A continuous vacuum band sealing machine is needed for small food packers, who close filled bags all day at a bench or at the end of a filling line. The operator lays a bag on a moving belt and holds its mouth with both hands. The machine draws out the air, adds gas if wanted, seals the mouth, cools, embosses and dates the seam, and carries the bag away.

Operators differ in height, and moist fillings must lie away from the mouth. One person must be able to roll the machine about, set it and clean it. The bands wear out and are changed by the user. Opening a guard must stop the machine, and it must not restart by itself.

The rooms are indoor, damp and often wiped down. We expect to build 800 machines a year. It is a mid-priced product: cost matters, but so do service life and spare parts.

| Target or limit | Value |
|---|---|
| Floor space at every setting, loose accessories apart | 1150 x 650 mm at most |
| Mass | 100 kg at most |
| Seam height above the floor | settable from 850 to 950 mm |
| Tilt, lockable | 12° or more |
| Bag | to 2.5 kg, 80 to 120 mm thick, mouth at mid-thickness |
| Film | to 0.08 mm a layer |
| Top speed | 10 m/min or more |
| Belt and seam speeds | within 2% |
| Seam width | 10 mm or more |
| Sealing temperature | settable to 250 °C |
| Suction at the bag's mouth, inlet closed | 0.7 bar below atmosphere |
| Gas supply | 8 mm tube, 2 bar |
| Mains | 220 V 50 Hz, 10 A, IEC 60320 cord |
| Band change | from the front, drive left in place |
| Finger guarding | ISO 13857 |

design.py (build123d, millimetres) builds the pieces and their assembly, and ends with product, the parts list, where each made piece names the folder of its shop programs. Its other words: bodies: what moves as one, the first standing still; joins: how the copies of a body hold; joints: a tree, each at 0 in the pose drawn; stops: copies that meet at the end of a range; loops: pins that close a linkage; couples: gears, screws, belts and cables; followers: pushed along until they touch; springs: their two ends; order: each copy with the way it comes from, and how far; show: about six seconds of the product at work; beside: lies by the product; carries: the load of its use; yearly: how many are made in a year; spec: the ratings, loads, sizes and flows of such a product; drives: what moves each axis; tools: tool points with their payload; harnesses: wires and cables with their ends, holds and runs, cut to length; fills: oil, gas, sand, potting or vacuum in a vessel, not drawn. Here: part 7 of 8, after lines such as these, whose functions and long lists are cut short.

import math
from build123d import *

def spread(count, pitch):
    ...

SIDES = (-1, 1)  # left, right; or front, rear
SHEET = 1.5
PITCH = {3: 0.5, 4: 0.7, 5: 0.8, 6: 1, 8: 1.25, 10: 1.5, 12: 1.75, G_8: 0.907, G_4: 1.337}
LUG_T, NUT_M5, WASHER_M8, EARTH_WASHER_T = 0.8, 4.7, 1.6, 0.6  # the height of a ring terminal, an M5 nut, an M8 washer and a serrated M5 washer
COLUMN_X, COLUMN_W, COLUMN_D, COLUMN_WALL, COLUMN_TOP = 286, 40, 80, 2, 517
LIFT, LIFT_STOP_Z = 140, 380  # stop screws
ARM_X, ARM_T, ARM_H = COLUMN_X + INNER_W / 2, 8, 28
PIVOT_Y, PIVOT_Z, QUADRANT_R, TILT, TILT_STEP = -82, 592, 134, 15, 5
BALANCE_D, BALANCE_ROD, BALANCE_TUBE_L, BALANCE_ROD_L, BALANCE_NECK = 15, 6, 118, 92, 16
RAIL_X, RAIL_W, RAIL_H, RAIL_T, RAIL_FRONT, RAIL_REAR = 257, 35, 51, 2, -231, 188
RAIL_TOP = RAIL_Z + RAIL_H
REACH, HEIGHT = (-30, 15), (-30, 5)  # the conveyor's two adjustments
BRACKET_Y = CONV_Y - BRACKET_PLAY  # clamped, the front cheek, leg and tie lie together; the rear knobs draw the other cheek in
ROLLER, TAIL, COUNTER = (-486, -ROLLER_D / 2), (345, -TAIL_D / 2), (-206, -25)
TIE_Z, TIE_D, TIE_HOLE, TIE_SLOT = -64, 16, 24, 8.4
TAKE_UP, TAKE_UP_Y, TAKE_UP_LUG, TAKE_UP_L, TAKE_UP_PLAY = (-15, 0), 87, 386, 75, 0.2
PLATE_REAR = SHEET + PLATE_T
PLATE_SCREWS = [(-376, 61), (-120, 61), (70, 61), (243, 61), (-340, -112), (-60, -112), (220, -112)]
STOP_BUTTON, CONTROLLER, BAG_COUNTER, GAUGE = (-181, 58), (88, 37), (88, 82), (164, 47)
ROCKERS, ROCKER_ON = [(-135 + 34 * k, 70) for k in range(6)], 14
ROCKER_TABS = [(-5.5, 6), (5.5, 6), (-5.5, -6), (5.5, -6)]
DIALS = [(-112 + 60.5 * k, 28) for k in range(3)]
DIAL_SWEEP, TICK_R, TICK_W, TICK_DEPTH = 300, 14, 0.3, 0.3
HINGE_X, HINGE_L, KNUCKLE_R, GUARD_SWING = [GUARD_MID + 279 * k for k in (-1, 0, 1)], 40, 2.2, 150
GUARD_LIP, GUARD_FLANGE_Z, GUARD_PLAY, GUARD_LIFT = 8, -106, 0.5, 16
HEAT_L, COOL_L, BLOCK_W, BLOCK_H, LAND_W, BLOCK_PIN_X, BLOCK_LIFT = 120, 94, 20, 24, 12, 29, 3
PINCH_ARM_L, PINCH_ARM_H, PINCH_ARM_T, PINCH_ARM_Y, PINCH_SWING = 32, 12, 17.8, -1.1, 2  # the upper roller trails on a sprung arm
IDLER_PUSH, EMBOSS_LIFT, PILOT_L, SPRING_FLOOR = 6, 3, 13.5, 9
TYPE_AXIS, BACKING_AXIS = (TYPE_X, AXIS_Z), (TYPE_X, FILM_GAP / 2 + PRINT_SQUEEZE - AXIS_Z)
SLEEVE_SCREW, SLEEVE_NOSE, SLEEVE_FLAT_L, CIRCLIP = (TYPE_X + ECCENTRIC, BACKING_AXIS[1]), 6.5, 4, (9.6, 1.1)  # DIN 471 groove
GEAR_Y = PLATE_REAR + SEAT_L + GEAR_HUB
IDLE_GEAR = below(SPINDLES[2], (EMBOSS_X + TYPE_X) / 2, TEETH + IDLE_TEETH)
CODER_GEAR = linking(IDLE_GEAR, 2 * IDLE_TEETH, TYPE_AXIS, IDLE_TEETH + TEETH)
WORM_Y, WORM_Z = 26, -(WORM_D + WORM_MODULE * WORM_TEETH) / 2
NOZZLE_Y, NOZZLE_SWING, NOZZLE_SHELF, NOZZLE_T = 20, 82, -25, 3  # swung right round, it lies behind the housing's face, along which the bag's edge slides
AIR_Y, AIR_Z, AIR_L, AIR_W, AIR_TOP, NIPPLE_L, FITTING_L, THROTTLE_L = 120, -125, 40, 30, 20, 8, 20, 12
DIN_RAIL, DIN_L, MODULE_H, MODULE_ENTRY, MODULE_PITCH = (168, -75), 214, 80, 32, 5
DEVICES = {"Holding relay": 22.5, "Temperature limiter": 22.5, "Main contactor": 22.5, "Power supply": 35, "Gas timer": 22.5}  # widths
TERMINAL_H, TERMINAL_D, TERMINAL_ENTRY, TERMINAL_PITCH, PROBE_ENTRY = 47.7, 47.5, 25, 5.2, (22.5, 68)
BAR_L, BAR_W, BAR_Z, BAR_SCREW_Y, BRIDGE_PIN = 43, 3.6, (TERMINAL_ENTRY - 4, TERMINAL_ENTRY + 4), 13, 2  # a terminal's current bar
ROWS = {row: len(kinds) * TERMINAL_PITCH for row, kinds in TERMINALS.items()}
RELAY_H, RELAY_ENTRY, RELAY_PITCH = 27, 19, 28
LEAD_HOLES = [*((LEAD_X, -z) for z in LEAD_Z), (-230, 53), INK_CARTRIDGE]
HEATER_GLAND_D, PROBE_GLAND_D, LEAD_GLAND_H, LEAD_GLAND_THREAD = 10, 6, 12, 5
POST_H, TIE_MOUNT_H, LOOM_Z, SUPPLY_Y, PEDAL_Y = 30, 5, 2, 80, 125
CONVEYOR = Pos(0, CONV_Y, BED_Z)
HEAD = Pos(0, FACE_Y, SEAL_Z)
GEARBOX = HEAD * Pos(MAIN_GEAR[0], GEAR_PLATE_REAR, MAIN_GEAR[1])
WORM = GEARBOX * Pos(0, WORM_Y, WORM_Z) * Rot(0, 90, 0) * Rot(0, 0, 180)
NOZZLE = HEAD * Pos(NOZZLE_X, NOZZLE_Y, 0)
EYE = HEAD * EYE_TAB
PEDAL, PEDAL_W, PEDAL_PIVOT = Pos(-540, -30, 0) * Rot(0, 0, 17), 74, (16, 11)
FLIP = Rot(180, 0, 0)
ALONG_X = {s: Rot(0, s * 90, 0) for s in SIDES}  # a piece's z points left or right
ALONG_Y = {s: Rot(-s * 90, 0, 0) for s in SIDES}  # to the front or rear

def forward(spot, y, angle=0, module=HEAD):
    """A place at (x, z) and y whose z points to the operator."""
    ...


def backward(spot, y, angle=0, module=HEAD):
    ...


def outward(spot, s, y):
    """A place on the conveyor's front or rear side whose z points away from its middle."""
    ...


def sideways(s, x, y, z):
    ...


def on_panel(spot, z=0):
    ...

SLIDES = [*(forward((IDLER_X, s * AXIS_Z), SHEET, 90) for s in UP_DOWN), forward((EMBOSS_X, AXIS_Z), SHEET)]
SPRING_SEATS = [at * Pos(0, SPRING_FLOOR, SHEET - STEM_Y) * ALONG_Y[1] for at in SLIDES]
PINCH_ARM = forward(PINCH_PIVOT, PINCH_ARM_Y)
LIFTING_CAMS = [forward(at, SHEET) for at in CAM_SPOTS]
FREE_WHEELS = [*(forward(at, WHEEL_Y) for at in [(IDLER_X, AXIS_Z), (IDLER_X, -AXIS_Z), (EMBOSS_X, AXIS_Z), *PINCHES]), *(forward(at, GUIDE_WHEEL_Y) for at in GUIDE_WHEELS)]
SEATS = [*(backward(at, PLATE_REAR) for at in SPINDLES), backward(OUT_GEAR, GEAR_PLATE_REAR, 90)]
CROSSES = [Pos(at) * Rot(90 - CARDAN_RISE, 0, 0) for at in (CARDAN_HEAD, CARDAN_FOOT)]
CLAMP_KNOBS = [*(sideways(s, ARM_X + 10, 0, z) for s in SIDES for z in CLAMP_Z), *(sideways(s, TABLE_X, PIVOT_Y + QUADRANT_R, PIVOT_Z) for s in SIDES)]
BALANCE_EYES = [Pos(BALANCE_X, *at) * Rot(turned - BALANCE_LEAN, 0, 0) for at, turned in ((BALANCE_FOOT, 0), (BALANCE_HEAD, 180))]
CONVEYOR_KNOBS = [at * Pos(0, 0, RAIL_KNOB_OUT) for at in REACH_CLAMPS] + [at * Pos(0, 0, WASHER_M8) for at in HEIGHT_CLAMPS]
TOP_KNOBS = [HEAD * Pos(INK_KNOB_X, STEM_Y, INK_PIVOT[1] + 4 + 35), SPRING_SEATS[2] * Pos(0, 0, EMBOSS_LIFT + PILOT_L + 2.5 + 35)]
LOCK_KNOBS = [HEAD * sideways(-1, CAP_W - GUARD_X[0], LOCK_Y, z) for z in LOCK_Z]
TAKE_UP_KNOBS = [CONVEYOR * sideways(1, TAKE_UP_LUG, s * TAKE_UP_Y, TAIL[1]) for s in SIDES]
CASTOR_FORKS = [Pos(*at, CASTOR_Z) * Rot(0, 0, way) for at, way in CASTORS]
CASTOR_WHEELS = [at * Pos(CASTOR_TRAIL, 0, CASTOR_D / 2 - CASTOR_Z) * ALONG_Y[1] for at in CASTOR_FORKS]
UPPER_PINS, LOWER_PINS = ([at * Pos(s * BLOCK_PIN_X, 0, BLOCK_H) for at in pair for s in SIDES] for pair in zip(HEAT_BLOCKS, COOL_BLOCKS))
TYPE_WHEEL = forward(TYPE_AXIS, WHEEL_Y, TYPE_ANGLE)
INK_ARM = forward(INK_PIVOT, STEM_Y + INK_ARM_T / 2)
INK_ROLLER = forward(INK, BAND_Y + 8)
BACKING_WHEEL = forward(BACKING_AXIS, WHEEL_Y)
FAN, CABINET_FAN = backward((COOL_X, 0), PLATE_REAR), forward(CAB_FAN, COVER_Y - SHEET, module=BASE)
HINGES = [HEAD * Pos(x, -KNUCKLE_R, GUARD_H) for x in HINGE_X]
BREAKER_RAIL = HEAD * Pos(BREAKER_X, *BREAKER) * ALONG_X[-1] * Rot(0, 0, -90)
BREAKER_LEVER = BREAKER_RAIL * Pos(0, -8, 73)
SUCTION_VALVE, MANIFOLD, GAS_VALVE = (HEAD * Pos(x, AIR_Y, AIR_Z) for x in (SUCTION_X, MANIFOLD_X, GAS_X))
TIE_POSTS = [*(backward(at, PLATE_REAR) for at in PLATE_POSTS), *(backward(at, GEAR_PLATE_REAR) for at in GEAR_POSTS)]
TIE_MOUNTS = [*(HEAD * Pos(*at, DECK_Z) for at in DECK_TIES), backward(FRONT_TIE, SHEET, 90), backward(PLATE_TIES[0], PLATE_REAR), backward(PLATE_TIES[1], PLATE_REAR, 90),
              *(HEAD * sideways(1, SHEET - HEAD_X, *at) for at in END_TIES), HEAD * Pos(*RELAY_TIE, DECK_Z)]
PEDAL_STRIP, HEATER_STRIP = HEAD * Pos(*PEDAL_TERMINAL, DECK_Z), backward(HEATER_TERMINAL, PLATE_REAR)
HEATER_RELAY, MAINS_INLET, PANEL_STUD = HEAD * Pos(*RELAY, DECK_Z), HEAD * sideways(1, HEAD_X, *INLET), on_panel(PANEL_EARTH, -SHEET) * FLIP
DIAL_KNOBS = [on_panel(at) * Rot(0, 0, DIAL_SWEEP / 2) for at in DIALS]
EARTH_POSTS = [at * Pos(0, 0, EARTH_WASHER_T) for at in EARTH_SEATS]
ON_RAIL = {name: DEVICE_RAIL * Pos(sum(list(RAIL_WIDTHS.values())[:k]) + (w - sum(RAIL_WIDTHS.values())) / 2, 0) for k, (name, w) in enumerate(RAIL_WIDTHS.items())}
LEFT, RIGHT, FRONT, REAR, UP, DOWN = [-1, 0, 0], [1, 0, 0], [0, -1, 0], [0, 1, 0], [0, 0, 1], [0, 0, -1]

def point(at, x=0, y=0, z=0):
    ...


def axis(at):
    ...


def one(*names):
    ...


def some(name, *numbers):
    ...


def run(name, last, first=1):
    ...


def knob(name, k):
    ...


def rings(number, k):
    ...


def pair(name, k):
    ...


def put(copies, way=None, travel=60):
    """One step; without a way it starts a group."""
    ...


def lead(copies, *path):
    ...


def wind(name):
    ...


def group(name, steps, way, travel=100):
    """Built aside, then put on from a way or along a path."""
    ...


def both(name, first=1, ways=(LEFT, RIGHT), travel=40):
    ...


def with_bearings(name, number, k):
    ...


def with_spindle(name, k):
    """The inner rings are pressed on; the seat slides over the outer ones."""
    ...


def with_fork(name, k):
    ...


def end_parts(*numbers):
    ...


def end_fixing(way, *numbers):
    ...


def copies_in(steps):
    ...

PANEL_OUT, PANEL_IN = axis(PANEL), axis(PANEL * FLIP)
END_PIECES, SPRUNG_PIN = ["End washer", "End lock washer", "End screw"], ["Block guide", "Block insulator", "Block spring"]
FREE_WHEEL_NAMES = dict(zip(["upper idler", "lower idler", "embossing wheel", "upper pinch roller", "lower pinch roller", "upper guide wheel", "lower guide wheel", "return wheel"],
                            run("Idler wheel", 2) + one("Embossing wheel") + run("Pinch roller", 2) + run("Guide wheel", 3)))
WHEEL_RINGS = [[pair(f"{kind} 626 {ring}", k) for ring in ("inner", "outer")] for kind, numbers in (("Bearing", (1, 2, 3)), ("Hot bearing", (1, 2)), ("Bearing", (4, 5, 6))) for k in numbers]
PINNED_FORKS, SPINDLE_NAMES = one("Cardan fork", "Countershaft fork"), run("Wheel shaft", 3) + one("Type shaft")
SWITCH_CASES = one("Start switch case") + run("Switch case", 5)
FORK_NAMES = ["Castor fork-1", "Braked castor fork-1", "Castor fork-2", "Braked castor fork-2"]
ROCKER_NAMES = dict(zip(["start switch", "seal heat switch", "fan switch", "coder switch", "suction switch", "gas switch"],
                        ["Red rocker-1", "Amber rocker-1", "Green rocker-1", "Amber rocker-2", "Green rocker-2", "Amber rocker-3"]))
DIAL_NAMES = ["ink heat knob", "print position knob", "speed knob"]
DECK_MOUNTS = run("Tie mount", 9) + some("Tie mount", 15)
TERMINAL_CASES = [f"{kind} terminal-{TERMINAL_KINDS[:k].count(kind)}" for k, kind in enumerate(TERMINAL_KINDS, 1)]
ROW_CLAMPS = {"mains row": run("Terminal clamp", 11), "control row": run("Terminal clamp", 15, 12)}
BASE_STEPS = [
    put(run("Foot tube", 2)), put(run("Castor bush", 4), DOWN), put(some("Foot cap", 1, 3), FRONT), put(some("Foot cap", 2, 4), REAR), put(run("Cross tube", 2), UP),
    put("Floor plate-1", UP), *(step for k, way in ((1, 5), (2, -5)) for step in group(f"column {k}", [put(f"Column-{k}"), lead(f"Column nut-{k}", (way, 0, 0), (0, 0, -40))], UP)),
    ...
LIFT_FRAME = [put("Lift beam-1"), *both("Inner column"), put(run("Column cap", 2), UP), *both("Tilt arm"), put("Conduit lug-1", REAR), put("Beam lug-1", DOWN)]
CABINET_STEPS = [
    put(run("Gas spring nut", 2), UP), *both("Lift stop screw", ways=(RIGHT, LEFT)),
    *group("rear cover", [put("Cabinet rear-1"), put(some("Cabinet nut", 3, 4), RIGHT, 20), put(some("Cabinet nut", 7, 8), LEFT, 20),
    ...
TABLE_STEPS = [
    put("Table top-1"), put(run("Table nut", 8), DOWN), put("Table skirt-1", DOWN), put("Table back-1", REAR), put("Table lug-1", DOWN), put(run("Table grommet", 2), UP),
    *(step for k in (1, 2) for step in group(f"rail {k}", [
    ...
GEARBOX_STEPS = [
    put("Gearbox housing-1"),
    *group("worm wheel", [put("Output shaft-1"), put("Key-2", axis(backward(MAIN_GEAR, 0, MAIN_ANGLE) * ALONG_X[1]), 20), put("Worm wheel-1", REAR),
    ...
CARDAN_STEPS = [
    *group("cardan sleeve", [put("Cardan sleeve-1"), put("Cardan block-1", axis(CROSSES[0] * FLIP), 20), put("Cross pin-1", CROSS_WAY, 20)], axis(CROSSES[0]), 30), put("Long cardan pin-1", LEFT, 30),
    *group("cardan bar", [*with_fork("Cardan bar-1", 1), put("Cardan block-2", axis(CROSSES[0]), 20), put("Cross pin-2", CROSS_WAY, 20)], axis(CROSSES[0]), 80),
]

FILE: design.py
GEAR_PLATE_STEPS = [
    put("Gear plate-1"), *group("gearbox", GEARBOX_STEPS, REAR), put(run("Gearbox screw", 4), FRONT), put("Main gear-1", FRONT), *end_fixing(FRONT, 6),
    put(run("Gear stud", 2), FRONT), put("Idle gear-1", FRONT), put("Idle gear-2", FRONT), put(run("Gear clip", 2), LEFT, 20),
    *group("seat 5", with_bearings("Bearing seat-5", "6201", 5), REAR), put(pair("Seat screw", 5), REAR),
    *group("conveyor shaft", [put("Conveyor shaft-1"), *CARDAN_STEPS, put("Key-1", RIGHT, 20), put("Conveyor gear-1", REAR, 80), put("Gear spacer-1", REAR, 80)], FRONT), *end_fixing(REAR, 5),
]
DRIVE_STEPS = [
    put("Cardan guard-1", REAR, 180), put(run("Lead grommet", len(LEAD_HOLES)) + one("Sensor lead grommet"), REAR), put("Bag sensor-1", FRONT), put(run("Bag sensor screw", 2), REAR, 180),
    *(step for k, name in enumerate(SPINDLE_NAMES, 1) for step in group(f"seat {k}", with_spindle(name, k), REAR, 180)), put(run("Seat screw", 8), REAR, 180),
    *(put(name, REAR, 140) for name in run("Gear", 3)), *end_fixing(REAR, 1, 2, 3),
    *group("clutch", [put(one("Clutch rotor", "Clutch hub")), put("Clutch gear-1", FRONT)], REAR, 140), put(run("Pillar", 4), REAR, 180),
    put(one("Fan frame", "Fan rotor"), REAR, 180), put(run("Fan screw", 4), REAR, 180),
    *group("gear plate", GEAR_PLATE_STEPS, REAR, 260), put(run("Pillar screw", 4), REAR, 20), put("Clutch coil-1", REAR, 100), put("Clutch screw-1", REAR, 100),
    put("Index disc-1", REAR, 100), *end_fixing(REAR, 4), lead("Index sensor-1", (0, 0, -12), (0, 100, 0)), put(run("Index sensor screw", 2), REAR, 100),
]


def heated_block(k, probe, way):
    return [put(f"Heating block-{k}"), put(f"Cartridge heater-{k}", RIGHT, 130), put([f"Heater screw-{k}", probe], way)]


SEALING_STEPS = [
    *(step for k, (spring, way) in enumerate(zip(run("Idler spring", 2) + one("Embossing spring"), (LEFT, LEFT, UP)), 1) for step in group(f"slide {k}", [
        put(f"Slider-{k}"), put(f"Slider stud-{k}", FRONT), put(f"Dowel pin-{k}", axis(SLIDES[k - 1] * ALONG_X[1]), 30), put(pair("Tracking screw", k), axis(SLIDES[k - 1] * ALONG_Y[-1]), 20),
        put(spring, way), put(f"Spring cap-{k}", way), put(f"Slide frame-{k}", FRONT),
        *(put(name, LEFT, 30) for name in run("Tension screw", 2)[k - 1:k])], FRONT)),
    put(run("Slide screw", 6), FRONT), put("Pinch pivot stud-1", FRONT),
    *group("pinch arm", [put("Pinch arm-1"), put("Pinch arm stud-1", FRONT)], FRONT), put("Pinch arm clip-1", LEFT, 12), put("Pinch spring-1", UP, 30),
    *group("lower blocks", [
        *heated_block(2, "Thermocouple-1", DOWN), put(pair("Block post", 1), DOWN), put("Lower holder-1", DOWN),
        *group("lower cooler", [put("Cooling block-2"), put(pair("Block post", 2), DOWN)], UP), put(run("Block nut", 8, 5), DOWN)], FRONT),
    *group("upper blocks", [
        *heated_block(1, "Limit thermocouple-1", UP), put("Block earth screw-1", REAR), *(put(pair(name, 1), UP) for name in SPRUNG_PIN), put("Upper holder-1", UP),
        *group("upper cooler", [put("Cooling block-1"), *(put(pair(name, 2), UP) for name in SPRUNG_PIN)], DOWN),
        put(run("Block nut", 4), UP), *(step for k in (1, 2) for step in group(f"lifting cam {k}", [put(f"Lifting cam-{k}"), put(f"Cam knob-{k}", FRONT, 20)], UP, 30)),
        put(run("Lifting tab", 2), UP), put(run("Block lock nut", 4), UP)], FRONT),
    put(run("Holder screw", 6), FRONT), put("Block earth screw-2", FRONT), put("Pinch stop screw-1", UP), lead("Pinch lock nut-1", (0, 0, -5), (0, -60, 0)),
    put(run("Guide stud", 3) + one("Pinch stud", "Arm stud"), FRONT),
    put(run("Lock lug", 2), FRONT), put(run("Lock lug screw", 2), FRONT),
    put("Ink arm-1", FRONT), put("Arm clip-1", LEFT, 20), put("Ink pin-1", FRONT), put("Ink spring-1", UP), lead("Ink bridge-1", (0, 0, 0.4), (0, -60, 0)),
    put(run("Bridge screw", 2), FRONT), put(run("Ink heater post", 2), FRONT),
    *group("ink heater", [put("Ink heater block-1"), put("Coder heater-1", REAR), put("Coder heater screw-1", LEFT)], FRONT), put(run("Ink heater screw", 2), FRONT),
    put(run("Type heater shim", 2), FRONT), put(run("Type heater post", 2), FRONT),
    *group("type heater", [put("Type heater block-1"), put("Coder heater-2", UP), put("Coder heater screw-2", RIGHT)], FRONT),
    put(run("Type heater screw", 2), FRONT),
    *(step for k, name in enumerate(FREE_WHEEL_NAMES.values(), 1) for step in [
        *group(f"wheel {k}", [put(name), *(put([inner, outer], way, 30) for inner, outer, way in zip(*WHEEL_RINGS[k - 1], (REAR, FRONT)))], FRONT), put(f"Wheel clip-{k}", LEFT, 12)]),
    *(step for k in (1, 2) for step in group(f"drive wheel {k}", [put(f"Drive wheel-{k}"), put(f"Drive ring-{k}", REAR)], FRONT)),
    *group("rubber wheel", [put("Rubber wheel hub-1"), put("Rubber tyre-1", FRONT)], FRONT),  # the tyres are moulded on
    *group("backing unit", [
        put("Eccentric sleeve-1"), *group("backing wheel", [put("Backing wheel hub-1"), put("Rubber tyre-2", FRONT), put(rings("6900", 7), REAR, 30), put(rings("6900", 8), FRONT, 30)], FRONT),
        put("Backing wheel clip-1", FRONT, 20)], FRONT), put("Eccentric screw-1", FRONT, 80),
    *end_fixing(FRONT, 7, 8, 9),
    *group("type wheel", [put("Type wheel-1"), put("Type-1", FRONT), put("Type screw-1", axis(TYPE_WHEEL * ALONG_X[1]))], FRONT), put("End washer-10", FRONT),
    put("Type lock washer-1", FRONT), put("Type wheel knob-1", FRONT), put("Ink roller-1", FRONT), put("Ink roller knob-1", FRONT),
    *(wind(name) for name in run("Sealing band", 2) + one("Upper guide belt", "Lower guide belt")),  # these four are endless, and are slipped over the overhung wheels from the front
]
NOZZLE_STEPS = [
    *group("nozzle unit", [
        put("Nozzle bracket-1"), put(run("Nozzle nut", 2), REAR, 20), put("Nozzle bush-1", UP), put("Dowel pin-4", UP),
        *group("nozzle", [put("Nozzle hub-1"), put("Nozzle-1", FRONT), put("Nozzle spindle-1", DOWN), put("Nozzle fitting-1", UP),
                          *group("return spring", [put("Hub anchor screw-1"), put("Nozzle spring-1", UP), put("Anchor nut-1", UP)], DOWN)], UP),
        put("Nozzle clip-1", LEFT, 20), put("Bracket anchor screw-1", UP), put("Anchor nut-2", DOWN),
        *group("slot shield", [put("Slot shield-1"), put(one("Gas sensor", "Gas sensor lens"), axis(EYE * FLIP), 30), put(run("Gas sensor screw", 2), axis(EYE * FLIP), 30),
                               put(run("Gas sensor nut", 2), axis(EYE), 20)], FRONT, 110)], REAR, 260),
    put(run("Nozzle washer", 2), FRONT), put(run("Nozzle screw", 2), FRONT),
    *group("air unit", [
        put("Manifold-1"), put(run("Manifold fitting", 2), UP), *both("Nipple"), put(one("Suction valve", "Suction valve coil"), LEFT), put(one("Gas valve", "Gas valve coil"), RIGHT),
        put("Pump fitting-2", LEFT)], [(0, 0, 25), (0, 150, 0)]),
    put(run("Manifold screw", 2), DOWN), put(one("Filter head", "Filter bowl"), DOWN), put("Gas fitting-1", RIGHT),
]
RAIL_STEPS = [
    put("Device rail-1", REAR, 180), put(run("Device rail screw", 2), REAR, 180), *(put(name, REAR, 180) for name in one(*DEVICES)),
    *(put([name, f"Terminal clamp-{k}"], REAR, 180) for k, name in enumerate(TERMINAL_CASES, 1)), put(run("Rail end stop", 2), REAR, 180), put(run("Terminal bridge", 2), REAR, 30),
]
ELECTRIC_STEPS = [
    put("Mains inlet-1", RIGHT), put(run("Inlet screw", 2), RIGHT), put("Earth washer-1", DOWN), put("Earth stud-1", DOWN),
    *(lead(name, (0, 0, 40), (0, 200, 0)) for name in ["Earth washer-3", *run("Earth nut", 3)]), put("Inlet boot-1", LEFT, 25),
    # The breaker is wired before its bracket is screwed in, since the housing's end then covers its terminal screws.
    *group("breaker", [put("Breaker bracket-1"), put(run("Breaker rail nut", 2), RIGHT), put("Breaker rail-1", LEFT), put(run("Breaker rail screw", 2), LEFT), put(one("Breaker", "Breaker lever"), REAR)], [(28, 0, 0), (0, 180, 0)]),
    put(run("Breaker bracket screw", 2), REAR, 180),
    lead(run("Cord gland", 2), (0, 0, 30), (0, 200, 0)), put(run("Cord gland nut", 2), DOWN),
    put("Hose gland-1", DOWN), put("Hose gland nut-1", UP, 30), put(run("Tie mount", 12, 10), REAR, 25), put(run("Tie post", len(TIE_POSTS)), REAR, 180),
    put(one("Heater gland", "Probe gland"), REAR, 180), put("Heater terminal-1", REAR, 180), put("Heater terminal screw-1", REAR, 180),
    lead("Heater relay-1", (0, 0, 40), (0, 150, 0)), put(run("Heater relay screw", 2), UP, 300), put("Pedal terminal-1", UP, 300), put("Pedal terminal screw-1", UP, 300),
    put(run("Board spacer", 8), REAR, 180), put(one("Speed board", "Coder board"), REAR, 180), put(run("Board screw", 8), REAR, 180),
]

PANEL_STEPS = [
    put("Control plate-1"), put("Panel earth stud-1", PANEL_IN), put("Panel earth nut-1", PANEL_IN),
    put(one("Emergency stop body", "Emergency stop head"), PANEL_OUT), put("Emergency stop nut-1", PANEL_IN), put("Emergency stop contacts-1", PANEL_IN),
    *(put([case, name], PANEL_OUT) for case, name in zip(SWITCH_CASES, ROCKER_NAMES.values())),
    put(run("Potentiometer", 3), PANEL_IN), put(run("Potentiometer nut", 3), PANEL_OUT), *(put([f"Control knob-{k}", f"Control knob cap-{k}"], PANEL_OUT) for k in (1, 2, 3)),
    put(one("Temperature controller", "Bag counter"), PANEL_OUT, 130), put(one("Controller clamp", "Bag counter clamp"), PANEL_IN, 100),
    put(one("Vacuum gauge", "Gauge window"), PANEL_OUT, 90), put(run("Gauge screw", 3), PANEL_OUT), put(run("Gauge nut", 3), PANEL_IN), put("Gauge fitting-1", PANEL_IN),
]
UPPER_GUARD = [put("Upper guard-1"), put(pair("Guard tab", 1), REAR), *(put([f"Moving hinge leaf-{k}", f"Fixed hinge leaf-{k}"], DOWN, 90) for k in (1, 2, 3)),
               put("Upper left end-1", LEFT), put("Upper right end-1", RIGHT), put(pair("Guard end screw", 1), RIGHT, 20), put(pair("Guard end screw", 2), LEFT, 20), put("Guard magnet-1", REAR)]
LOWER_GUARD = [put("Lower guard-1"), put(pair("Guard tab", 2), REAR),
               *group("lower left end", [put("Lower left end-1"), put(pair("Guard pin", 1), RIGHT, 20)], LEFT), *group("lower right end", [put("Lower right end-1"), put(pair("Guard pin", 2), LEFT, 20)], RIGHT),
               put(pair("Guard end screw", 3), RIGHT, 20), put(pair("Guard end screw", 4), LEFT, 20), put("Guard magnet-2", REAR)]
GUARD_STEPS = [
    put(run("Guard switch", 2), FRONT), put(run("Guard switch nut", 2), REAR, 180),
    put("Guard floor-1", FRONT), put(run("Lower guard screw", 3), FRONT, 80), *group("lower guard", LOWER_GUARD, [(0, 0, GUARD_LIFT), (0, -80, 0)]),
    *group("upper guard", UPPER_GUARD, FRONT), put(run("Hinge nut", 6), REAR, 180),
    *(put(knob("Guard knob", k), LEFT) for k in (1, 2)),
]
HEAD_STEPS = [
    put("Housing front-1"), put(run("Housing nut", 4) + run("Deck nut", 2) + one("Pedal terminal nut"), DOWN, 20), put(run("Housing nut", 8, 5), FRONT, 20),
    put("Corner nut-1", REAR, 20), put("Housing left end-1", LEFT),
    *group("housing end", [put("Housing right end-1"), put(run("Inlet nut", 2), LEFT)], RIGHT),
    put("Mechanism plate-1", REAR, 180), put(run("Plate screw", len(PLATE_SCREWS)), FRONT), put("Corner screw-1", FRONT), put("Slot window-1", REAR, 180),
    put(DECK_MOUNTS, UP, 300), lead(run("Tie mount", 14, 13), (15, 0, 0), (0, 120, 0)),
    *RAIL_STEPS, *DRIVE_STEPS, *SEALING_STEPS, *GUARD_STEPS, *ELECTRIC_STEPS, *NOZZLE_STEPS,
]
COVER_STEPS = [
    lead(run("Head screw", 4), (0, 0, 35), (-45, 0, 0), (0, 120, 0)),
    *group("hood", [put("Hood-1"), put(run("Hood nut", 6), PANEL_IN, 20), put(run("Hood nut", 12, 7), FRONT, 20)], UP, 300), put(run("Hood screw", 4), UP), put(run("Hood screw", 8, 5), REAR),
    *group("control panel", PANEL_STEPS, PANEL_OUT, 140), put(run("Control plate screw", 6), PANEL_OUT), put("Service cover-1", REAR), put(run("Service cover washer", 6), REAR), put(run("Service cover screw", 6), REAR),
    *(put(knob("Pressure knob", k), UP) for k in (1, 2)),
]
CONVEYOR_STEPS = [
    put("Conveyor frame-1"), *both("Take-up lug", ways=(FRONT, REAR)),
    *(step for k, way in ((1, REAR), (2, FRONT)) for step in group(f"counter seat {k}", [put(f"Counter seat-{k}"), put(rings("6900", 4 + k), way)], DOWN)),
    put(run("Counter seat screw", 3), FRONT), put(run("Counter seat screw", 6, 4), REAR),
    # Both belts are endless. The wide one is worked slack over the bare frame, tail first; the rollers go into its loop, and the countershaft through the toothed belt's.
    wind("Conveyor belt-1"),
    *group("drive roller", [*with_bearings("Drive roller-1", "6900", 1), put("Roller ring-1", REAR), put("Roller axle-1", FRONT, 180), *both("Axle spacer", ways=(FRONT, REAR)),
                            wind("Toothed belt-1")], LEFT),
    *both("Axle washer", ways=(FRONT, REAR)), *both("Axle screw", ways=(FRONT, REAR)),
    put("Toothed pulley-1", DOWN, 100), *group("countershaft", with_fork("Countershaft-1", 2), REAR, 180), put("Pulley screw-1", RIGHT, 20),
    *group("tail roller", [*with_bearings("Tail roller-1", "6900", 2), *both("Axle spacer", 3, (FRONT, REAR))], RIGHT), put("Tail axle-1", FRONT, 210),
    put(run("Take-up nut", 2), DOWN), *(put([f"Take-up knob-{k}", f"Take-up knob screw-{k}"], RIGHT, 120) for k in (1, 2)), put(run("Take-up stop nut", 2), LEFT),
    *group("tray", [put("Tray-1"), put(one("Front tray angle", "Rear tray angle"), DOWN)], UP), put(pair("Tray screw", 1), FRONT), put(pair("Tray screw", 2), REAR),
    *(lead(pair("Tray lock nut", k), (0, -3 * s, 0), (10, 0, 0), (0, 0, -80)) for k, s in enumerate(SIDES, 1)),
]
ORDER = [
    *BASE_STEPS, *group("lift frame", LIFT_FRAME, UP, 400), *CABINET_STEPS,
    *group("table", TABLE_STEPS, UP), *both("Pivot bush"), *both("Pivot screw"),
    lead(one("Tilt gas spring rod", "Tilt gas spring tube"), (-20, 0, 0), (0, 0, -60), (0, 400, 0)),  # pinned at full tilt, where it is at its full length
    *(lead(pair(name, k), (x, 0, 0), (0, 0, -60), (0, 400, 0)) for name, k, x in (("Shoulder screw", 1, -30), ("Gas spring nut", 2, 15))),
    put(knob("Clamp knob", 5), LEFT), put(knob("Clamp knob", 6), RIGHT),
    put(run("Frame tie", 2), UP), *group("conveyor", CONVEYOR_STEPS, UP),  # blocks prop the ties and the conveyor until the knobs are in
    *(step for k, way in enumerate((FRONT, FRONT, REAR, REAR), 1) for step in (put(f"Knob washer-{k}", way), put(knob("Conveyor knob", k + 2), way))),
    *group("head", HEAD_STEPS, REAR, 300), put("Long cardan pin-2", LEFT, 20), put(one("Pedal base", "Pedal"), UP), *COVER_STEPS,
]

BODIES, JOINTS = {"stand": []}, []


def joint(name, kind, on, at, copies, span=None, **more):
    """A body of these copies, moving on another about or along the z axis of a place."""
    BODIES[name] = copies
    JOINTS.append({"name": name, "type": kind, "on": on, "moves": name, "at": point(at), "axis": axis(at), **({"range": list(span)} if span else {}), **more})


LOOSE, OUT = 180, 9 * 360  # a clamp knob is free after half a turn; a tilt knob is screwed right out of the quadrant's hole
LIFT_FREE, TILT_FREE = {f"column clamp {k}": LOOSE for k in (1, 2, 3, 4)}, {f"tilt clamp {k}": OUT for k in (1, 2)}
REACH_FREE, HEIGHT_FREE = {f"reach clamp {k}": LOOSE for k in (1, 2)}, {f"height clamp {k}": LOOSE for k in (1, 2, 3, 4)}
GUARD_FREE = {"guard lock": 6 * 360}
CAM_NAMES, FAN_NAMES = ["heating block cam", "cooling block cam"], ["fan", "cabinet fan"]

for k, name in enumerate(FORK_NAMES, 1):
    joint(f"castor swivel {k}", "hinge", "stand", CASTOR_FORKS[k - 1], [name])
    joint(f"castor wheel {k}", "hinge", f"castor swivel {k}", CASTOR_WHEELS[k - 1], [f"Castor wheel-{k}", f"Castor tyre-{k}"])
joint("lift", "slide", "stand", Pos(-COLUMN_X, 0, LIFT_STOP_Z), copies_in(LIFT_FRAME) + one("Conduit") + run("Conduit nut", 2) + run("Conduit bush", 2)
      + run("Pivot bush", 2) + run("Pivot screw", 2) + run("Gas spring tube", 2) + run("Gas spring nut", 3) + one("Shoulder screw"),
      (0, LIFT), after=LIFT_FREE, holds_by=["Clamp knob screw-2", "Inner column-1"])  # all four knobs clamp, and the gas springs bear 560 N of the weight
# Both tilt knobs pin the quadrants, so the table is set in steps of TILT_STEP only; the gas spring bears it while they are out
joint("tilt", "hinge", "lift", sideways(1, ARM_X, PIVOT_Y, PIVOT_Z), copies_in(TABLE_STEPS + HEAD_STEPS + COVER_STEPS) + ["Shoulder screw-2", "Gas spring nut-4"],
      (0, TILT), after=TILT_FREE, holds_by=["Clamp knob screw-5", "Table skirt-1"])
joint("tilt gas spring rod", "hinge", "lift", BALANCE_EYES[0] * ALONG_X[1], one("Tilt gas spring rod"))
joint("tilt gas spring tube", "slide", "tilt gas spring rod", BALANCE_EYES[0] * Pos(0, 0, BALANCE_ROD_L), one("Tilt gas spring tube"), (-12, 38))
joint("conveyor reach", "slide", "tilt", Pos(-RAIL_X, BRACKET_Y, RAIL_TOP) * ALONG_Y[1],
      run("Rail block", 2) + run("Height bracket", 2) + run("Bracket screw", 4) + run("Rail guide screw", 2) + run("Knob spacer", 2), REACH, after=REACH_FREE, holds_by=["Rail-1", "Rail block-1"])
joint("conveyor height", "slide", "conveyor reach", CONVEYOR * Pos(-RAIL_X, 0, TIE_Z), copies_in(CONVEYOR_STEPS) + run("Frame tie", 2) + run("Knob washer", 4),
      HEIGHT, after=HEIGHT_FREE, holds_by=["Height bracket-1", "Conveyor frame-1"])
for k, name in enumerate(LIFT_FREE, 1):
    joint(name, "screw", "stand", CLAMP_KNOBS[k - 1], knob("Clamp knob", k), (0, 360), pitch=PITCH[8])
for k, name in enumerate(TILT_FREE, 5):
    joint(name, "screw", "lift", CLAMP_KNOBS[k - 1], knob("Clamp knob", k), (0, OUT), pitch=PITCH[8], comes_out=True)
for k, name in enumerate([*REACH_FREE, *HEIGHT_FREE], 1):
    joint(name, "screw", "conveyor reach" if name in REACH_FREE else "conveyor height", CONVEYOR_KNOBS[k - 1], knob("Conveyor knob", k), (0, 360), pitch=PITCH[8])

joint("motor", "hinge", "tilt", WORM, one("Motor shaft", "Coupling spider", "Worm") + run("Coupling hub", 2) + run("Coupling screw", 2) + pair("Bearing 6000 inner", 1))
joint("worm wheel", "hinge", "tilt", forward((0, 0), WORM_Y, module=GEARBOX), one("Worm wheel", "Output shaft") + ["Key-2", "Main gear-1"] + end_parts(6) + pair("Bearing 6001 inner", 1))
for k, (name, wheel) in enumerate({"upper drive wheel": one("Drive wheel", "Drive ring"), "lower drive wheel": ["Drive wheel-2", "Drive ring-2"], "rubber wheel": one("Rubber wheel hub", "Rubber tyre")}.items(), 1):
    joint(name, "hinge", "tilt", SEATS[k - 1] * FLIP, wheel + [f"Wheel shaft-{k}", f"Gear-{k}", f"Bearing spacer-{k}"] + end_parts(k, k + 6) + pair("Bearing 6201 inner", k))
joint("type wheel", "hinge", "tilt", TYPE_WHEEL,
      one("Type shaft", "Type wheel", "Type", "Type screw", "Type lock washer", "Type wheel knob", "Clutch rotor", "Index disc")
      + ["Bearing spacer-4", "End washer-10"] + end_parts(4) + pair("Bearing 6201 inner", 4))
joint("clutch gear", "hinge", "tilt", forward(TYPE_AXIS, GEAR_Y), one("Clutch gear", "Clutch hub"))
joint("idle gear", "hinge", "tilt", forward(IDLE_GEAR, GEAR_Y), one("Idle gear"))
joint("coder gear", "hinge", "tilt", forward(CODER_GEAR, GEAR_Y), ["Idle gear-2"])
joint("print pressure", "hinge", "tilt", forward(SLEEVE_SCREW, SHEET), one("Eccentric sleeve", "Backing wheel clip") + pair("Bearing 6900 inner", 4), holds_by=["Eccentric screw-1", "Eccentric sleeve-1"])
joint("backing wheel", "hinge", "print pressure", BACKING_WHEEL, ["Backing wheel hub-1", "Rubber tyre-2"] + pair("Bearing 6900 outer", 4))
joint("conveyor shaft", "hinge", "tilt", SEATS[4] * FLIP,
      one("Conveyor shaft", "Conveyor gear", "Gear spacer", "Key") + ["Bearing spacer-5"] + end_parts(5) + pair("Bearing 6201 inner", 5))
joint("head cross", "hinge", "conveyor shaft", CROSSES[0] * ALONG_X[1], one("Cardan block", "Long cardan pin", "Cross pin"))
joint("cardan sleeve", "hinge", "head cross", CROSSES[0] * ALONG_Y[1], one("Cardan sleeve"))
joint("cardan bar", "slide", "cardan sleeve", CROSSES[0], one("Cardan bar", "Cardan fork", "Fork pin"), (-16, 33))
joint("conveyor cross", "hinge", "cardan bar", CROSSES[1] * ALONG_Y[1], ["Cardan block-2", "Long cardan pin-2", "Cross pin-2"])
joint("countershaft", "hinge", "conveyor height", outward(COUNTER, -1, 0), one("Countershaft", "Toothed pulley", "Pulley screw", "Countershaft fork") + ["Fork pin-2"] + pair("Bearing 6900 inner", 3))
joint("drive roller", "hinge", "conveyor height", outward(ROLLER, -1, 0), one("Drive roller", "Roller ring") + pair("Bearing 6900 outer", 1))
joint("take-up", "slide", "conveyor height", CONVEYOR * sideways(1, TAIL[0], 0, TAIL[1]), one("Tail axle") + ["Roller spacer-2"] + pair("Axle spacer", 2) + pair("Bearing 6900 inner", 2), TAKE_UP)  # the taut belt ends it at 0; the slots leave 23 more for stretch
joint("tail roller", "hinge", "take-up", outward(TAIL, -1, 0), one("Tail roller") + pair("Bearing 6900 outer", 2))
for k in (1, 2):
    joint(f"take-up screw {k}", "hinge", "conveyor height", TAKE_UP_KNOBS[k - 1], [f"Take-up {name}-{k}" for name in ("knob", "knob screw", "nut", "stop nut")],
          (0, -TAKE_UP[0] / PITCH[6] * 360))
joint("fan", "hinge", "tilt", FAN, one("Fan rotor"))
joint("cabinet fan", "hinge", "stand", CABINET_FAN, one("Cabinet fan rotor"))

SLIDE_NAMES = ["upper band tension", "lower band tension", "embossing lift"]
for k, (name, travel) in enumerate(zip(SLIDE_NAMES, (IDLER_PUSH, IDLER_PUSH, EMBOSS_LIFT)), 1):
    joint(name, "slide", "tilt", SPRING_SEATS[k - 1], [f"Slider-{k}", f"Slider stud-{k}", f"Dowel pin-{k}", f"Wheel clip-{k}"] + pair("Tracking screw", k) + WHEEL_RINGS[k - 1][0], (0, travel))
joint("pinch arm", "hinge", "tilt", PINCH_ARM * FLIP, one("Pinch arm", "Pinch arm stud", "Pinch stop screw", "Pinch lock nut") + ["Wheel clip-4"] + WHEEL_RINGS[3][0], (0, PINCH_SWING))
for k, (name, wheel) in enumerate(FREE_WHEEL_NAMES.items(), 1):
    joint(name, "hinge", [*SLIDE_NAMES, "pinch arm"][k - 1] if k <= 4 else "tilt", FREE_WHEELS[k - 1], [wheel] + WHEEL_RINGS[k - 1][1])
for k, (name, block) in enumerate({"heating block": one("Heating block", "Cartridge heater", "Heater screw", "Limit thermocouple", "Block earth screw"), "cooling block": one("Cooling block")}.items(), 1):
    joint(name, "slide", "tilt", UPPER_PINS[2 * k - 1], block + some("Lifting tab", k) + pair("Block guide", k) + pair("Block insulator", k)
          + pair("Block nut", k) + pair("Block lock nut", k), (0, BLOCK_LIFT))
    joint(f"{name} cam", "hinge", "tilt", LIFTING_CAMS[k - 1], [f"Lifting cam-{k}", f"Cam knob-{k}"])
joint("ink setting", "screw", "tilt", TOP_KNOBS[0] * FLIP, knob("Pressure knob", 1), (0, 720), pitch=PITCH[6])
joint("embossing pressure", "screw", "tilt", TOP_KNOBS[1] * FLIP, knob("Pressure knob", 2) + ["Spring cap-3"], (0, 900), pitch=PITCH[6])
joint("ink arm", "hinge", "tilt", INK_ARM, one("Ink arm", "Ink pin", "Ink roller knob"), (-4, 0))
joint("ink roller", "hinge", "ink arm", INK_ROLLER, one("Ink roller"))
joint("nozzle", "hinge", "tilt", NOZZLE * FLIP, one("Nozzle", "Nozzle hub", "Nozzle spindle", "Nozzle clip", "Nozzle fitting", "Hub anchor screw", "Anchor nut"), (0, NOZZLE_SWING))
joint("guard", "hinge", "tilt", HINGES[1] * ALONG_X[-1], [name for name in copies_in(UPPER_GUARD) if "Fixed" not in name], (0, GUARD_SWING), after=GUARD_FREE,
      holds_by=["Moving hinge leaf-2", "Fixed hinge leaf-2"])
joint("guard lock", "screw", "guard", LOCK_KNOBS[0], knob("Guard knob", 1), (0, GUARD_FREE["guard lock"]), pitch=PITCH[5])

joint("emergency stop", "slide", "tilt", on_panel(STOP_BUTTON) * FLIP, one("Emergency stop head"), (0, 5))
for (name, rocker), at in zip(ROCKER_NAMES.items(), ROCKERS):
    joint(name, "hinge", "tilt", on_panel(at) * ALONG_X[1], [rocker], (0, ROCKER_ON))
for k, name in enumerate(DIAL_NAMES, 1):
    joint(name, "hinge", "tilt", DIAL_KNOBS[k - 1] * FLIP, [f"Control knob-{k}", f"Control knob cap-{k}"], (0, DIAL_SWEEP))
joint("breaker", "hinge", "tilt", BREAKER_LEVER * ALONG_X[1], one("Breaker lever"), (0, 60))
joint("pedal", "hinge", "stand", PEDAL * sideways(-1, 0, *PEDAL_PIVOT), one("Pedal"), (0, 5))

for carrier in ("conveyor height", "tilt"):  # these keep what no other body takes
    taken = {name for body, copies in BODIES.items() if body != carrier for name in copies}
    BODIES[carrier] = [name for name in BODIES[carrier] if name not in taken]


def joined(kind, base, copies):
    return [[name, base, kind] for name in copies]


def geared(follower, driver, ratio, *between):
    return {"follows": follower, "drive": driver, "ratio": ratio, "between": list(between)}


def belted(follower, driver, belt_copy, *between):
    return {"follows": follower, "drive": driver, "belt": belt_copy, "between": list(between)}


def stops(name, span, *between):
    return [{"joint": name, "at": at, "between": list(between)} for at in span]


def spring(copy, at, length, foot, top):
    return {"copy": copy, "from": [foot, point(at)], "to": [top, point(at, z=length)]}


JOINS = [
    *(join for k in (1, 2) for join in [
        *joined("weld", f"Foot tube-{k}", pair("Foot cap", k) + pair("Castor bush", k) + run("Cross tube", 2) + some("Column", k)),
        *joined("weld", f"Column-{k}", pair("Column boss", k) + some("Column boss", 4 + k)),
        *joined("weld", f"Inner column-{k}", ["Lift beam-1", f"Tilt arm-{k}", f"Column cap-{k}"]),
        [f"Column nut-{k}", f"Column-{k}", "press"], [f"Fork pin-{k}", PINNED_FORKS[k - 1], "press"],
        *joined("weld", f"Rail-{k}", some("Rail cap", k) + pair("Rail foot", k)),
        *joined("press", f"Rail-{k}", pair("Rail nut", k)),
        [f"Long cardan pin-{k}", f"Cardan block-{k}", "press"], [f"Cam knob-{k}", f"Lifting cam-{k}", "press"], [f"Drive ring-{k}", f"Drive wheel-{k}", "press"],
        [f"Cabinet rim-{k}", f"Cabinet end-{k}", "weld"],
        [f"Bearing 6900 outer-{4 + k}", f"Counter seat-{k}", "press"]]),
    *joined("weld", "Floor plate-1", run("Cross tube", 2)), *joined("weld", "Lift beam-1", one("Conduit lug", "Beam lug")),
    *joined("weld", "Table top-1", one("Table skirt", "Table back", "Table lug")), ["Table lug-1", "Table back-1", "weld"],
    ["Rubber tyre-1", "Rubber wheel hub-1", "overmould"], ["Rubber tyre-2", "Backing wheel hub-1", "overmould"],
    *joined("weld", "Conveyor frame-1", run("Take-up lug", 2)),
    *joined("weld", "Tray-1", one("Front tray angle", "Rear tray angle")),  # spot welds
    *joined("weld", "Upper guard-1", run("Moving hinge leaf", 3) + pair("Guard tab", 1)), *joined("weld", "Lower guard-1", pair("Guard tab", 2)),  # spot welds
    *joined("weld", "Housing front-1", one("Housing left end", "Housing right end")),
    *joined("press", "Cabinet front-1", some("Cabinet nut", 1, 2, 5, 6)), *joined("press", "Cabinet rear-1", some("Cabinet nut", 3, 4, 7, 8)),
    *joined("press", "Housing front-1", run("Housing nut", 8) + run("Deck nut", 2) + one("Pedal terminal nut", "Corner nut")), *joined("press", "Hood-1", run("Hood nut", 12)),
    *joined("press", "Table top-1", run("Table nut", 8)), *joined("press", "Housing right end-1", run("Inlet nut", 2)), ["Floor nut-1", "Floor plate-1", "press"],
    *joined("press", "Breaker bracket-1", run("Breaker rail nut", 2)), *joined("press", "Nozzle bracket-1", run("Nozzle nut", 2)),
    *joined("press", "Lower left end-1", pair("Guard pin", 1)), *joined("press", "Lower right end-1", pair("Guard pin", 2)),
    *(join for k, wheel in enumerate(FREE_WHEEL_NAMES.values(), 1) for join in joined("press", wheel, WHEEL_RINGS[k - 1][1])),
    *joined("press", "Drive roller-1", pair("Bearing 6900 outer", 1)), *joined("press", "Tail roller-1", pair("Bearing 6900 outer", 2)),
    *joined("press", "Backing wheel hub-1", pair("Bearing 6900 outer", 4)),
    *(join for k, shaft in enumerate(SPINDLE_NAMES + one("Conveyor shaft"), 1) for join in joined("press", shaft, pair("Bearing 6201 inner", k))),
    *joined("press", "Worm-1", pair("Bearing 6000 inner", 1)), *joined("press", "Output shaft-1", pair("Bearing 6001 inner", 1)),
    ["Shaft seal-1", "Gearbox housing-1", "press"],
    ["Clutch gear-1", "Clutch hub-1", "press"], ["Nozzle bush-1", "Nozzle bracket-1", "press"], ["Gauge window-1", "Vacuum gauge-1", "press"], ["Sensor lead grommet-1", "Mechanism plate-1", "press"],
    ["Cardan guard-1", "Mechanism plate-1", "press"], ["Dowel pin-4", "Nozzle bracket-1", "press"], *joined("press", "Conduit-1", run("Conduit bush", 2)),
    ["Nozzle-1", "Nozzle hub-1", "solder"],  # silver brazed by torch
    ["Panel earth stud-1", "Control plate-1", "weld"],
    *joined("glue", "Housing front-1", DECK_MOUNTS + some("Tie mount", 10)), *joined("glue", "Mechanism plate-1", pair("Tie mount", 6)), *joined("glue", "Housing left end-1", pair("Tie mount", 7)),  # self-adhesive
    *joined("snap", "Control plate-1", SWITCH_CASES), *joined("snap", "Device rail-1", one(*DEVICES) + TERMINAL_CASES + run("Rail end stop", 2)),
    *joined("press", "Terminal bridge-1", run("Terminal clamp", 5, 4)), *joined("press", "Terminal bridge-2", run("Terminal clamp", 7, 6)),
    ["Controller clamp-1", "Temperature controller-1", "clamp"], ["Bag counter clamp-1", "Bag counter-1", "clamp"],
    *([f"Control knob cap-{k}", f"Control knob-{k}", "glue"] for k in (1, 2, 3)), ["Guard magnet-1", "Upper right end-1", "press"], ["Guard magnet-2", "Lower left end-1", "press"],
    ["Slot window-1", "Housing front-1", "glue"],  # acrylic transfer tape round its edge
    ["Roller ring-1", "Drive roller-1", "glue"],  # retaining compound: a press fit would pinch the bearing beneath
    ["Inlet boot-1", "Mains inlet-1", "press"], *([f"Dowel pin-{k}", f"Slider stud-{k}", "press"] for k in (1, 2, 3)),
]

# Supplies
#   220 V 50 Hz, 6.5 A: mains inlet, breaker C8, terminal row (Supply harness). Earth studs bond control plate, housing and stand, the last two through serrated washers;
#   the row's earth terminals bond the mechanism plate, and a lead from there the sprung heating block. Serrated washers bond the service cover, and the cabinet's rear to its earthed fan.
#   24 V 1.5 A: power supply, behind the breaker. Both guard switches and the emergency stop in series (Signal harness) feed the holding relay, which pulls in only while the start switch is off,
#   and then holds itself. Put on, the start switch passes that on through the stop's second contact to the main contactor, which feeds the speed board and the five other switches
#   (Mains harness). So after a stop, an open guard or a loss of the mains, nothing runs until the start switch is put off and on again.
# Loads, with drive or input and cable
#   Motor 0.3 A: main contactor, speed board with its fuse and knob; Motor leads. Fan 0.1 A: fan switch; Fan leads.
#   Cartridge heaters 2.7 A: seal heat switch, temperature limiter, heater relay; Upper and Lower heater leads. One thermocouple goes to the controller, which works the relay, and one to the limiter.
#   Coder heaters 0.4 A, and from the board's own 24 V the clutch and index sensor: coder switch, coder board with its fuse and two knobs; their leads.
#   Both coder heaters limit themselves; the ink heat knob turns down the ink's only.
#   Bag sensor and bag counter 0.07 A: the 24 V power supply, so that bags are counted with the coder off; Signal harness.
#   Cabinet fan 0.12 A: in parallel with the pump, from its terminal box; Cabinet fan leads.
#   Vacuum pump 2.5 A: suction switch; Pump cable. It runs on between bags, vented by the suction valve, 0.25 A, which the pedal works (Pedal cord, Control harness).
#   Gas valve 0.03 A: gas switch and gas timer; Mains harness. Letting go of the pedal starts the timer, if the gas sensor sees a bag on the nozzle; Control harness.
# The control panel is wired on the bench (Panel mains and Panel signal harness). Its two plug pairs and the controller's plugs lie behind the service cover.

LIVE, NEUTRAL, EARTH, GLASS_SLEEVE = "brown", "blue", "green-yellow", "white sleeve"
CABINET_OPEN, PANEL_BUILT, PANEL_FITTED = "Conduit bush-2", "Gauge fitting-1", "Control plate screw-1"  # steps after which wires are laid or plugged


def head(x, y, z):
    return point(HEAD, x, y, z)


def end(copy, by, at, pitch=None, **more):
    """A cable's end at a place whose z is the way out; with a pitch, its wires stand in a row along the place's x."""
    return {"on": copy, "by": by, "at": point(at), "out": axis(at), **({"pitch": pitch, "row": list(at.x_axis.direction)} if pitch else {}), **more}


def pinned(copy, by, at, spots):
    """An end whose numbered wires stand at these spots round a place."""
    middle = [sum(values) / len(spots) for values in zip(*spots.values())]
    return end(copy, by, at * Pos(*middle), pins={str(pin): point(at, *spot) for pin, spot in spots.items()})


def clamps(device, way, *pins):
    """Clamps on the top (1) or bottom (-1) of a device or a row of terminals on the rail, counted from the left."""
    copies = ROW_CLAMPS.get(device, 4 * one(device))
    high, entry, pitch = (BAR_L, TERMINAL_ENTRY, TERMINAL_PITCH) if device in ROWS else (MODULE_H, MODULE_ENTRY, MODULE_PITCH)
    places = spread(len(copies), pitch)
    return pinned(copies[sum(pins) // len(pins) - 1], "ferrule", ON_RAIL[device] * Pos(0, -way * high / 2, entry) * ALONG_Y[-way], {pin: (places[pin - 1], 0) for pin in pins})


def controller_plug(x, y, **more):
    at = on_panel(CONTROLLER, -84) * Pos(14 * x, 13 * y) * FLIP
    return end("Temperature controller-1", "pluggable 5.08 2", at, row=RIGHT, keyed="coding pins", after=PANEL_FITTED, **more)


def relay_clamps(s):
    """The heater relay's control (-1) or load (1) terminals."""
    return end("Heater relay-1", "ferrule", HEATER_RELAY * sideways(s, 29, 0, RELAY_ENTRY) * Rot(0, 0, 90), RELAY_PITCH)


def inline(by, at, out, mate):
    """One half of a plug pair between the control panel and the head."""
    return {"by": by, "at": at, "out": out, "row": REAR, "mates": mate, "body": "tilt", "after": PANEL_FITTED}


def rocker_tabs(k, count):
    return pinned(SWITCH_CASES[k], "spade 6.3", on_panel(ROCKERS[k], -22) * FLIP, {pin: (x, -y) for pin, (x, y) in enumerate(ROCKER_TABS[:count], 1)})


def knob_lugs(k):
    return end(f"Potentiometer-{k}", "solder", on_panel(DIALS[k - 1], -SHEET - 4) * Pos(0, 15) * FLIP, 5)


def socket(board, ref, **more):
    return {"board": f"{board} board-1", "ref": ref, **more}


def on_post(k, over=2.5, along=LEFT):
    return {"tie": f"Tie post-{k}", "at": point(TIE_POSTS[k - 1], z=POST_H + over), "along": along}


def on_mount(k, over=3):
    return {"tie": f"Tie mount-{k}", "at": point(TIE_MOUNTS[k - 1], z=TIE_MOUNT_H + over), "along": axis(TIE_MOUNTS[k - 1] * ALONG_X[-1])}


def in_gland(copy, spot):
    return {"by": copy, "at": point(backward(spot, PLATE_REAR), z=LEAD_GLAND_H - 4), "along": REAR}


def breakout(at, along=LEFT):
    return {"at": at, "along": along}


def tied(*via):
    return {"via": list(via), "cover": "ties"}


def mains(net, first, last, amps, size=0.75, nets=None):
    """Live and neutral between two ends, each given as (end, live pin, neutral pin)."""
    return [[name, f"{first[0]}.{a}", f"{last[0]}.{b}", f"{size} mm2 {colour}", amps]
            for name, a, b, colour in zip(nets or (f"{net} L", f"{net} N"), first[1:], last[1:], (LIVE, NEUTRAL))]


def leads(name, first, way, last, size, amps, *wires, after="Gas fitting-1", cover="twisted", **holds):
    """One run between two ends; each wire is (net, pin at the last end, colour)."""
    return {"name": name, "after": after, "ends": {"a": first, "b": last}, "holds": holds, "runs": [{"via": ["a", *way, "b"], "cover": cover}],
            "wires": [[net, f"a.{k}", f"b.{pin}", f"{size} {colour}", amps] for k, (net, pin, colour) in enumerate(wires, 1)]}


def hose(name, after, size, first, way, last, closed=None, **holds):
    """A hose between two push-in fittings, each given as (copy, port); closed: a later step at which its last end is pushed in."""
    ends = {key: end(copy, "fitting", port * Pos(0, 0, 3)) for key, (copy, port) in (("a", first), ("b", last))}
    if closed:
        ends["b"]["after"] = closed
    return {"name": name, "after": after, "ends": ends, "holds": holds, "runs": [["a", *way, "b"]],
            "cables": [{"kind": "white PU hose {}x{}".format(*size), "d": size[0], "from": "a", "to": "b"}]}


VALVE_ENDS = [end(name, "lead", at * Pos(0, -AIR_W / 2, 42) * ALONG_Y[-1]) for name, at in zip(one("Suction valve coil", "Gas valve coil"), (SUCTION_VALVE, GAS_VALVE))]
SUPPLY_HARNESS = {
    "name": "Supply harness", "after": "Earth nut-3",
    "ends": {"inlet": pinned("Mains inlet-1", "spade 4.8", MAINS_INLET * Pos(0, 0, -22) * FLIP, {1: (2, -7), 2: (2, 7), 3: (-2, 0)}),
             "stud": end("Earth stud-1", "ring M5", EARTH_POSTS[0] * Pos(0, 0, NUT_M5) * ALONG_Y[1], row=UP),
             "bond": end("Earth stud-1", "ring M5", EARTH_POSTS[0] * Pos(0, 0, 2 * NUT_M5 + LUG_T) * Rot(0, 0, 20) * ALONG_Y[1], row=UP),
             "row": clamps("mains row", -1, 5, 7, 8),
             **{name: end("Breaker-1", "screw", BREAKER_RAIL * Pos(0, s * (MODULE_H / 2 - 6), MODULE_ENTRY) * ALONG_Y[s], 18) for name, s in (("line", 1), ("load", -1))}},
    "holds": {**{f"tie {k}": on_mount(k) for k in (1, 2, 3, 4, 5, 13, 14)},
              "right": breakout(head(335, SUPPLY_Y, -148)), "middle": breakout(head(55, SUPPLY_Y, -150)), "left": breakout(head(-395, 97, -50), UP)},
    "runs": [["inlet", 70, "right"], ["stud", 70, "right"], ["bond", 62, "right"], tied("right", 48, "tie 1", 125, "tie 2", 120, "middle"), ["row", 90, head(72, 40, -122), "middle"],
             tied("middle", 100, "tie 3", 135, "tie 4", 135, "tie 5", 145, head(-380, 95, -135), "tie 13", 37, "left"),
             ["left", 90, "load"], ["left", 73, "tie 14", 115, head(-395, 82, 62), head(-378, 52, 70), "line"]],
    "wires": [*mains("INLET", ("inlet", 1, 2), ("line", 1, 2), 6.5, 1), *mains("MAINS", ("load", 1, 2), ("row", 5, 7), 6.5, 1),
              ["PE", "inlet.3", "stud.1", f"1 mm2 {EARTH}"], ["PE", "bond.1", "row.8", f"1 mm2 {EARTH}"]],
}
LOOM_Y, SWITCHES = PLATE_REAR + POST_H + 6, ["heat", "fan", "coder", "suction", "gas"]
MAINS_PLUG, SIGNAL_PLUG = ("Mini-Fit 2x8", head(-15, 130, -28)), ("Micro-Fit 2x5", head(-140, 138, 42))
SWITCHED = {"heat": (3, 4, 2.8), "fan": (5, 6, 0.1), "coder": (7, 8, 0.5), "suction": (9, 10, 2.6), "gas": (11, 12, 0.04)}  # the plug's live and neutral pin, and amps
NETS = {**{name: name.upper() for name in SWITCHES}, "suction": "PUMP"}

PANEL_MAINS_HARNESS = {
    "name": "Panel mains harness", "after": PANEL_BUILT,
    "ends": {"plug": inline(*MAINS_PLUG, LEFT, "Mains harness.panel"), **{name: rocker_tabs(k, 4) for k, name in enumerate(SWITCHES, 1)},
             "plate": end("Panel earth stud-1", "ring M4", PANEL_STUD * sideways(1, 0, 0, 0.8), row=PANEL_IN), "knob": knob_lugs(1)},
    "holds": {f"panel {k}": breakout(point(on_panel(ROCKERS[2 * k - 1], -72), -17)) for k in (1, 2, 3)},
    "runs": [tied("panel 3", 75, "panel 2"), tied("panel 2", 75, "panel 1"), tied("panel 1", 140, head(-90, 132, -2), "plug"),
             ["gas", 44, "panel 3"], ["suction", 44, "panel 3"], ["coder", 44, "panel 2"], ["fan", 44, "panel 2"], ["plate", 90, "panel 2"], ["heat", 44, "panel 1"], ["knob", 75, "panel 1"]],
    "wires": [*(wire for a, b, amps in zip(["plug", *SWITCHES], SWITCHES, (6, 3.2, 3.1, 2.6, 0.04)) for wire in mains("ON", (a, 1, 2), (b, 1, 2), amps, 1)),
              *(wire for name, (live, neutral, amps) in SWITCHED.items() for wire in mains(NETS[name], (name, 3, 4), ("plug", live, neutral), amps)),
              ["TIMING", "knob.2", "plug.13", "0.5 mm2 red", 0.02], ["KNOB", "knob.3", "plug.14", "0.5 mm2 red", 0.02], ["PE", "plug.16", "plate.1", f"1 mm2 {EARTH}"]],
}
MAINS_HARNESS = {
    "name": "Mains harness", "after": "Gas fitting-1",
    "ends": {"row": clamps("mains row", 1, *range(2, 12)), "limiter": clamps("Temperature limiter", 1, 1, 2, 3, 4),
             "main": clamps("Main contactor", 1, 1, 2, 3, 4), "supply": clamps("Power supply", 1, 1, 2), "timer": clamps("Gas timer", 1, 1, 2, 3, 4), "valve": VALVE_ENDS[1],
             "heaters": end("Heater terminal-1", "ferrule", HEATER_STRIP * sideways(1, 10, 0, 6) * Rot(0, 0, 90), 10),
             "relay": relay_clamps(1), "controller": controller_plug(-1, -1), "panel": inline(*MAINS_PLUG, RIGHT, "Panel mains harness.plug"),
             "speed board": socket("Speed", "J1"), "coder board": socket("Coder", "J1"), "ink heat": socket("Coder", "J4")},
    "holds": {"post 1": on_post(1, 6), "post 2": on_post(2, 4), **{f"post {k}": on_post(k, 3) for k in (7, 8, 9)}, "tie": on_mount(10, 3.2), "right": breakout(head(302, 18, -84), RIGHT),
              **{f"rail {k}": breakout(head(x, LOOM_Y, LOOM_Z)) for k, x in enumerate((92, 143, 190, 240), 1)},
              "middle": breakout(head(50, 85, -15), REAR), "left": breakout(head(-350, 68, -90))},
    "runs": [tied("rail 4", 29, "post 2", 25, "rail 3"), tied("rail 3", 49, "rail 2"), tied("rail 2", 27, "post 1", 26, "rail 1"), tied("rail 1", 65, "middle"),
             tied("middle", 80, "panel"), tied("middle", 165, head(0, 92, -15), head(-60, 100, -12), "post 7", 85, "post 8", 90, "post 9", 120, "left"),
             ["row", 52, "rail 1"], ["limiter", 37, "rail 2"], ["controller", 54, "rail 2"], ["main", 37, "rail 3"], ["supply", 36, "rail 3"],
             ["timer", 36, "rail 4"], ["heaters", 51, "rail 4"], tied("rail 4", 98, "tie", 34, "right"), ["relay", 105, head(356, 30, -118), "right"], ["valve", 135, "right"],
             ["speed board", 80, "middle"], ["coder board", 53, "left"], ["ink heat", 60, "left"]],
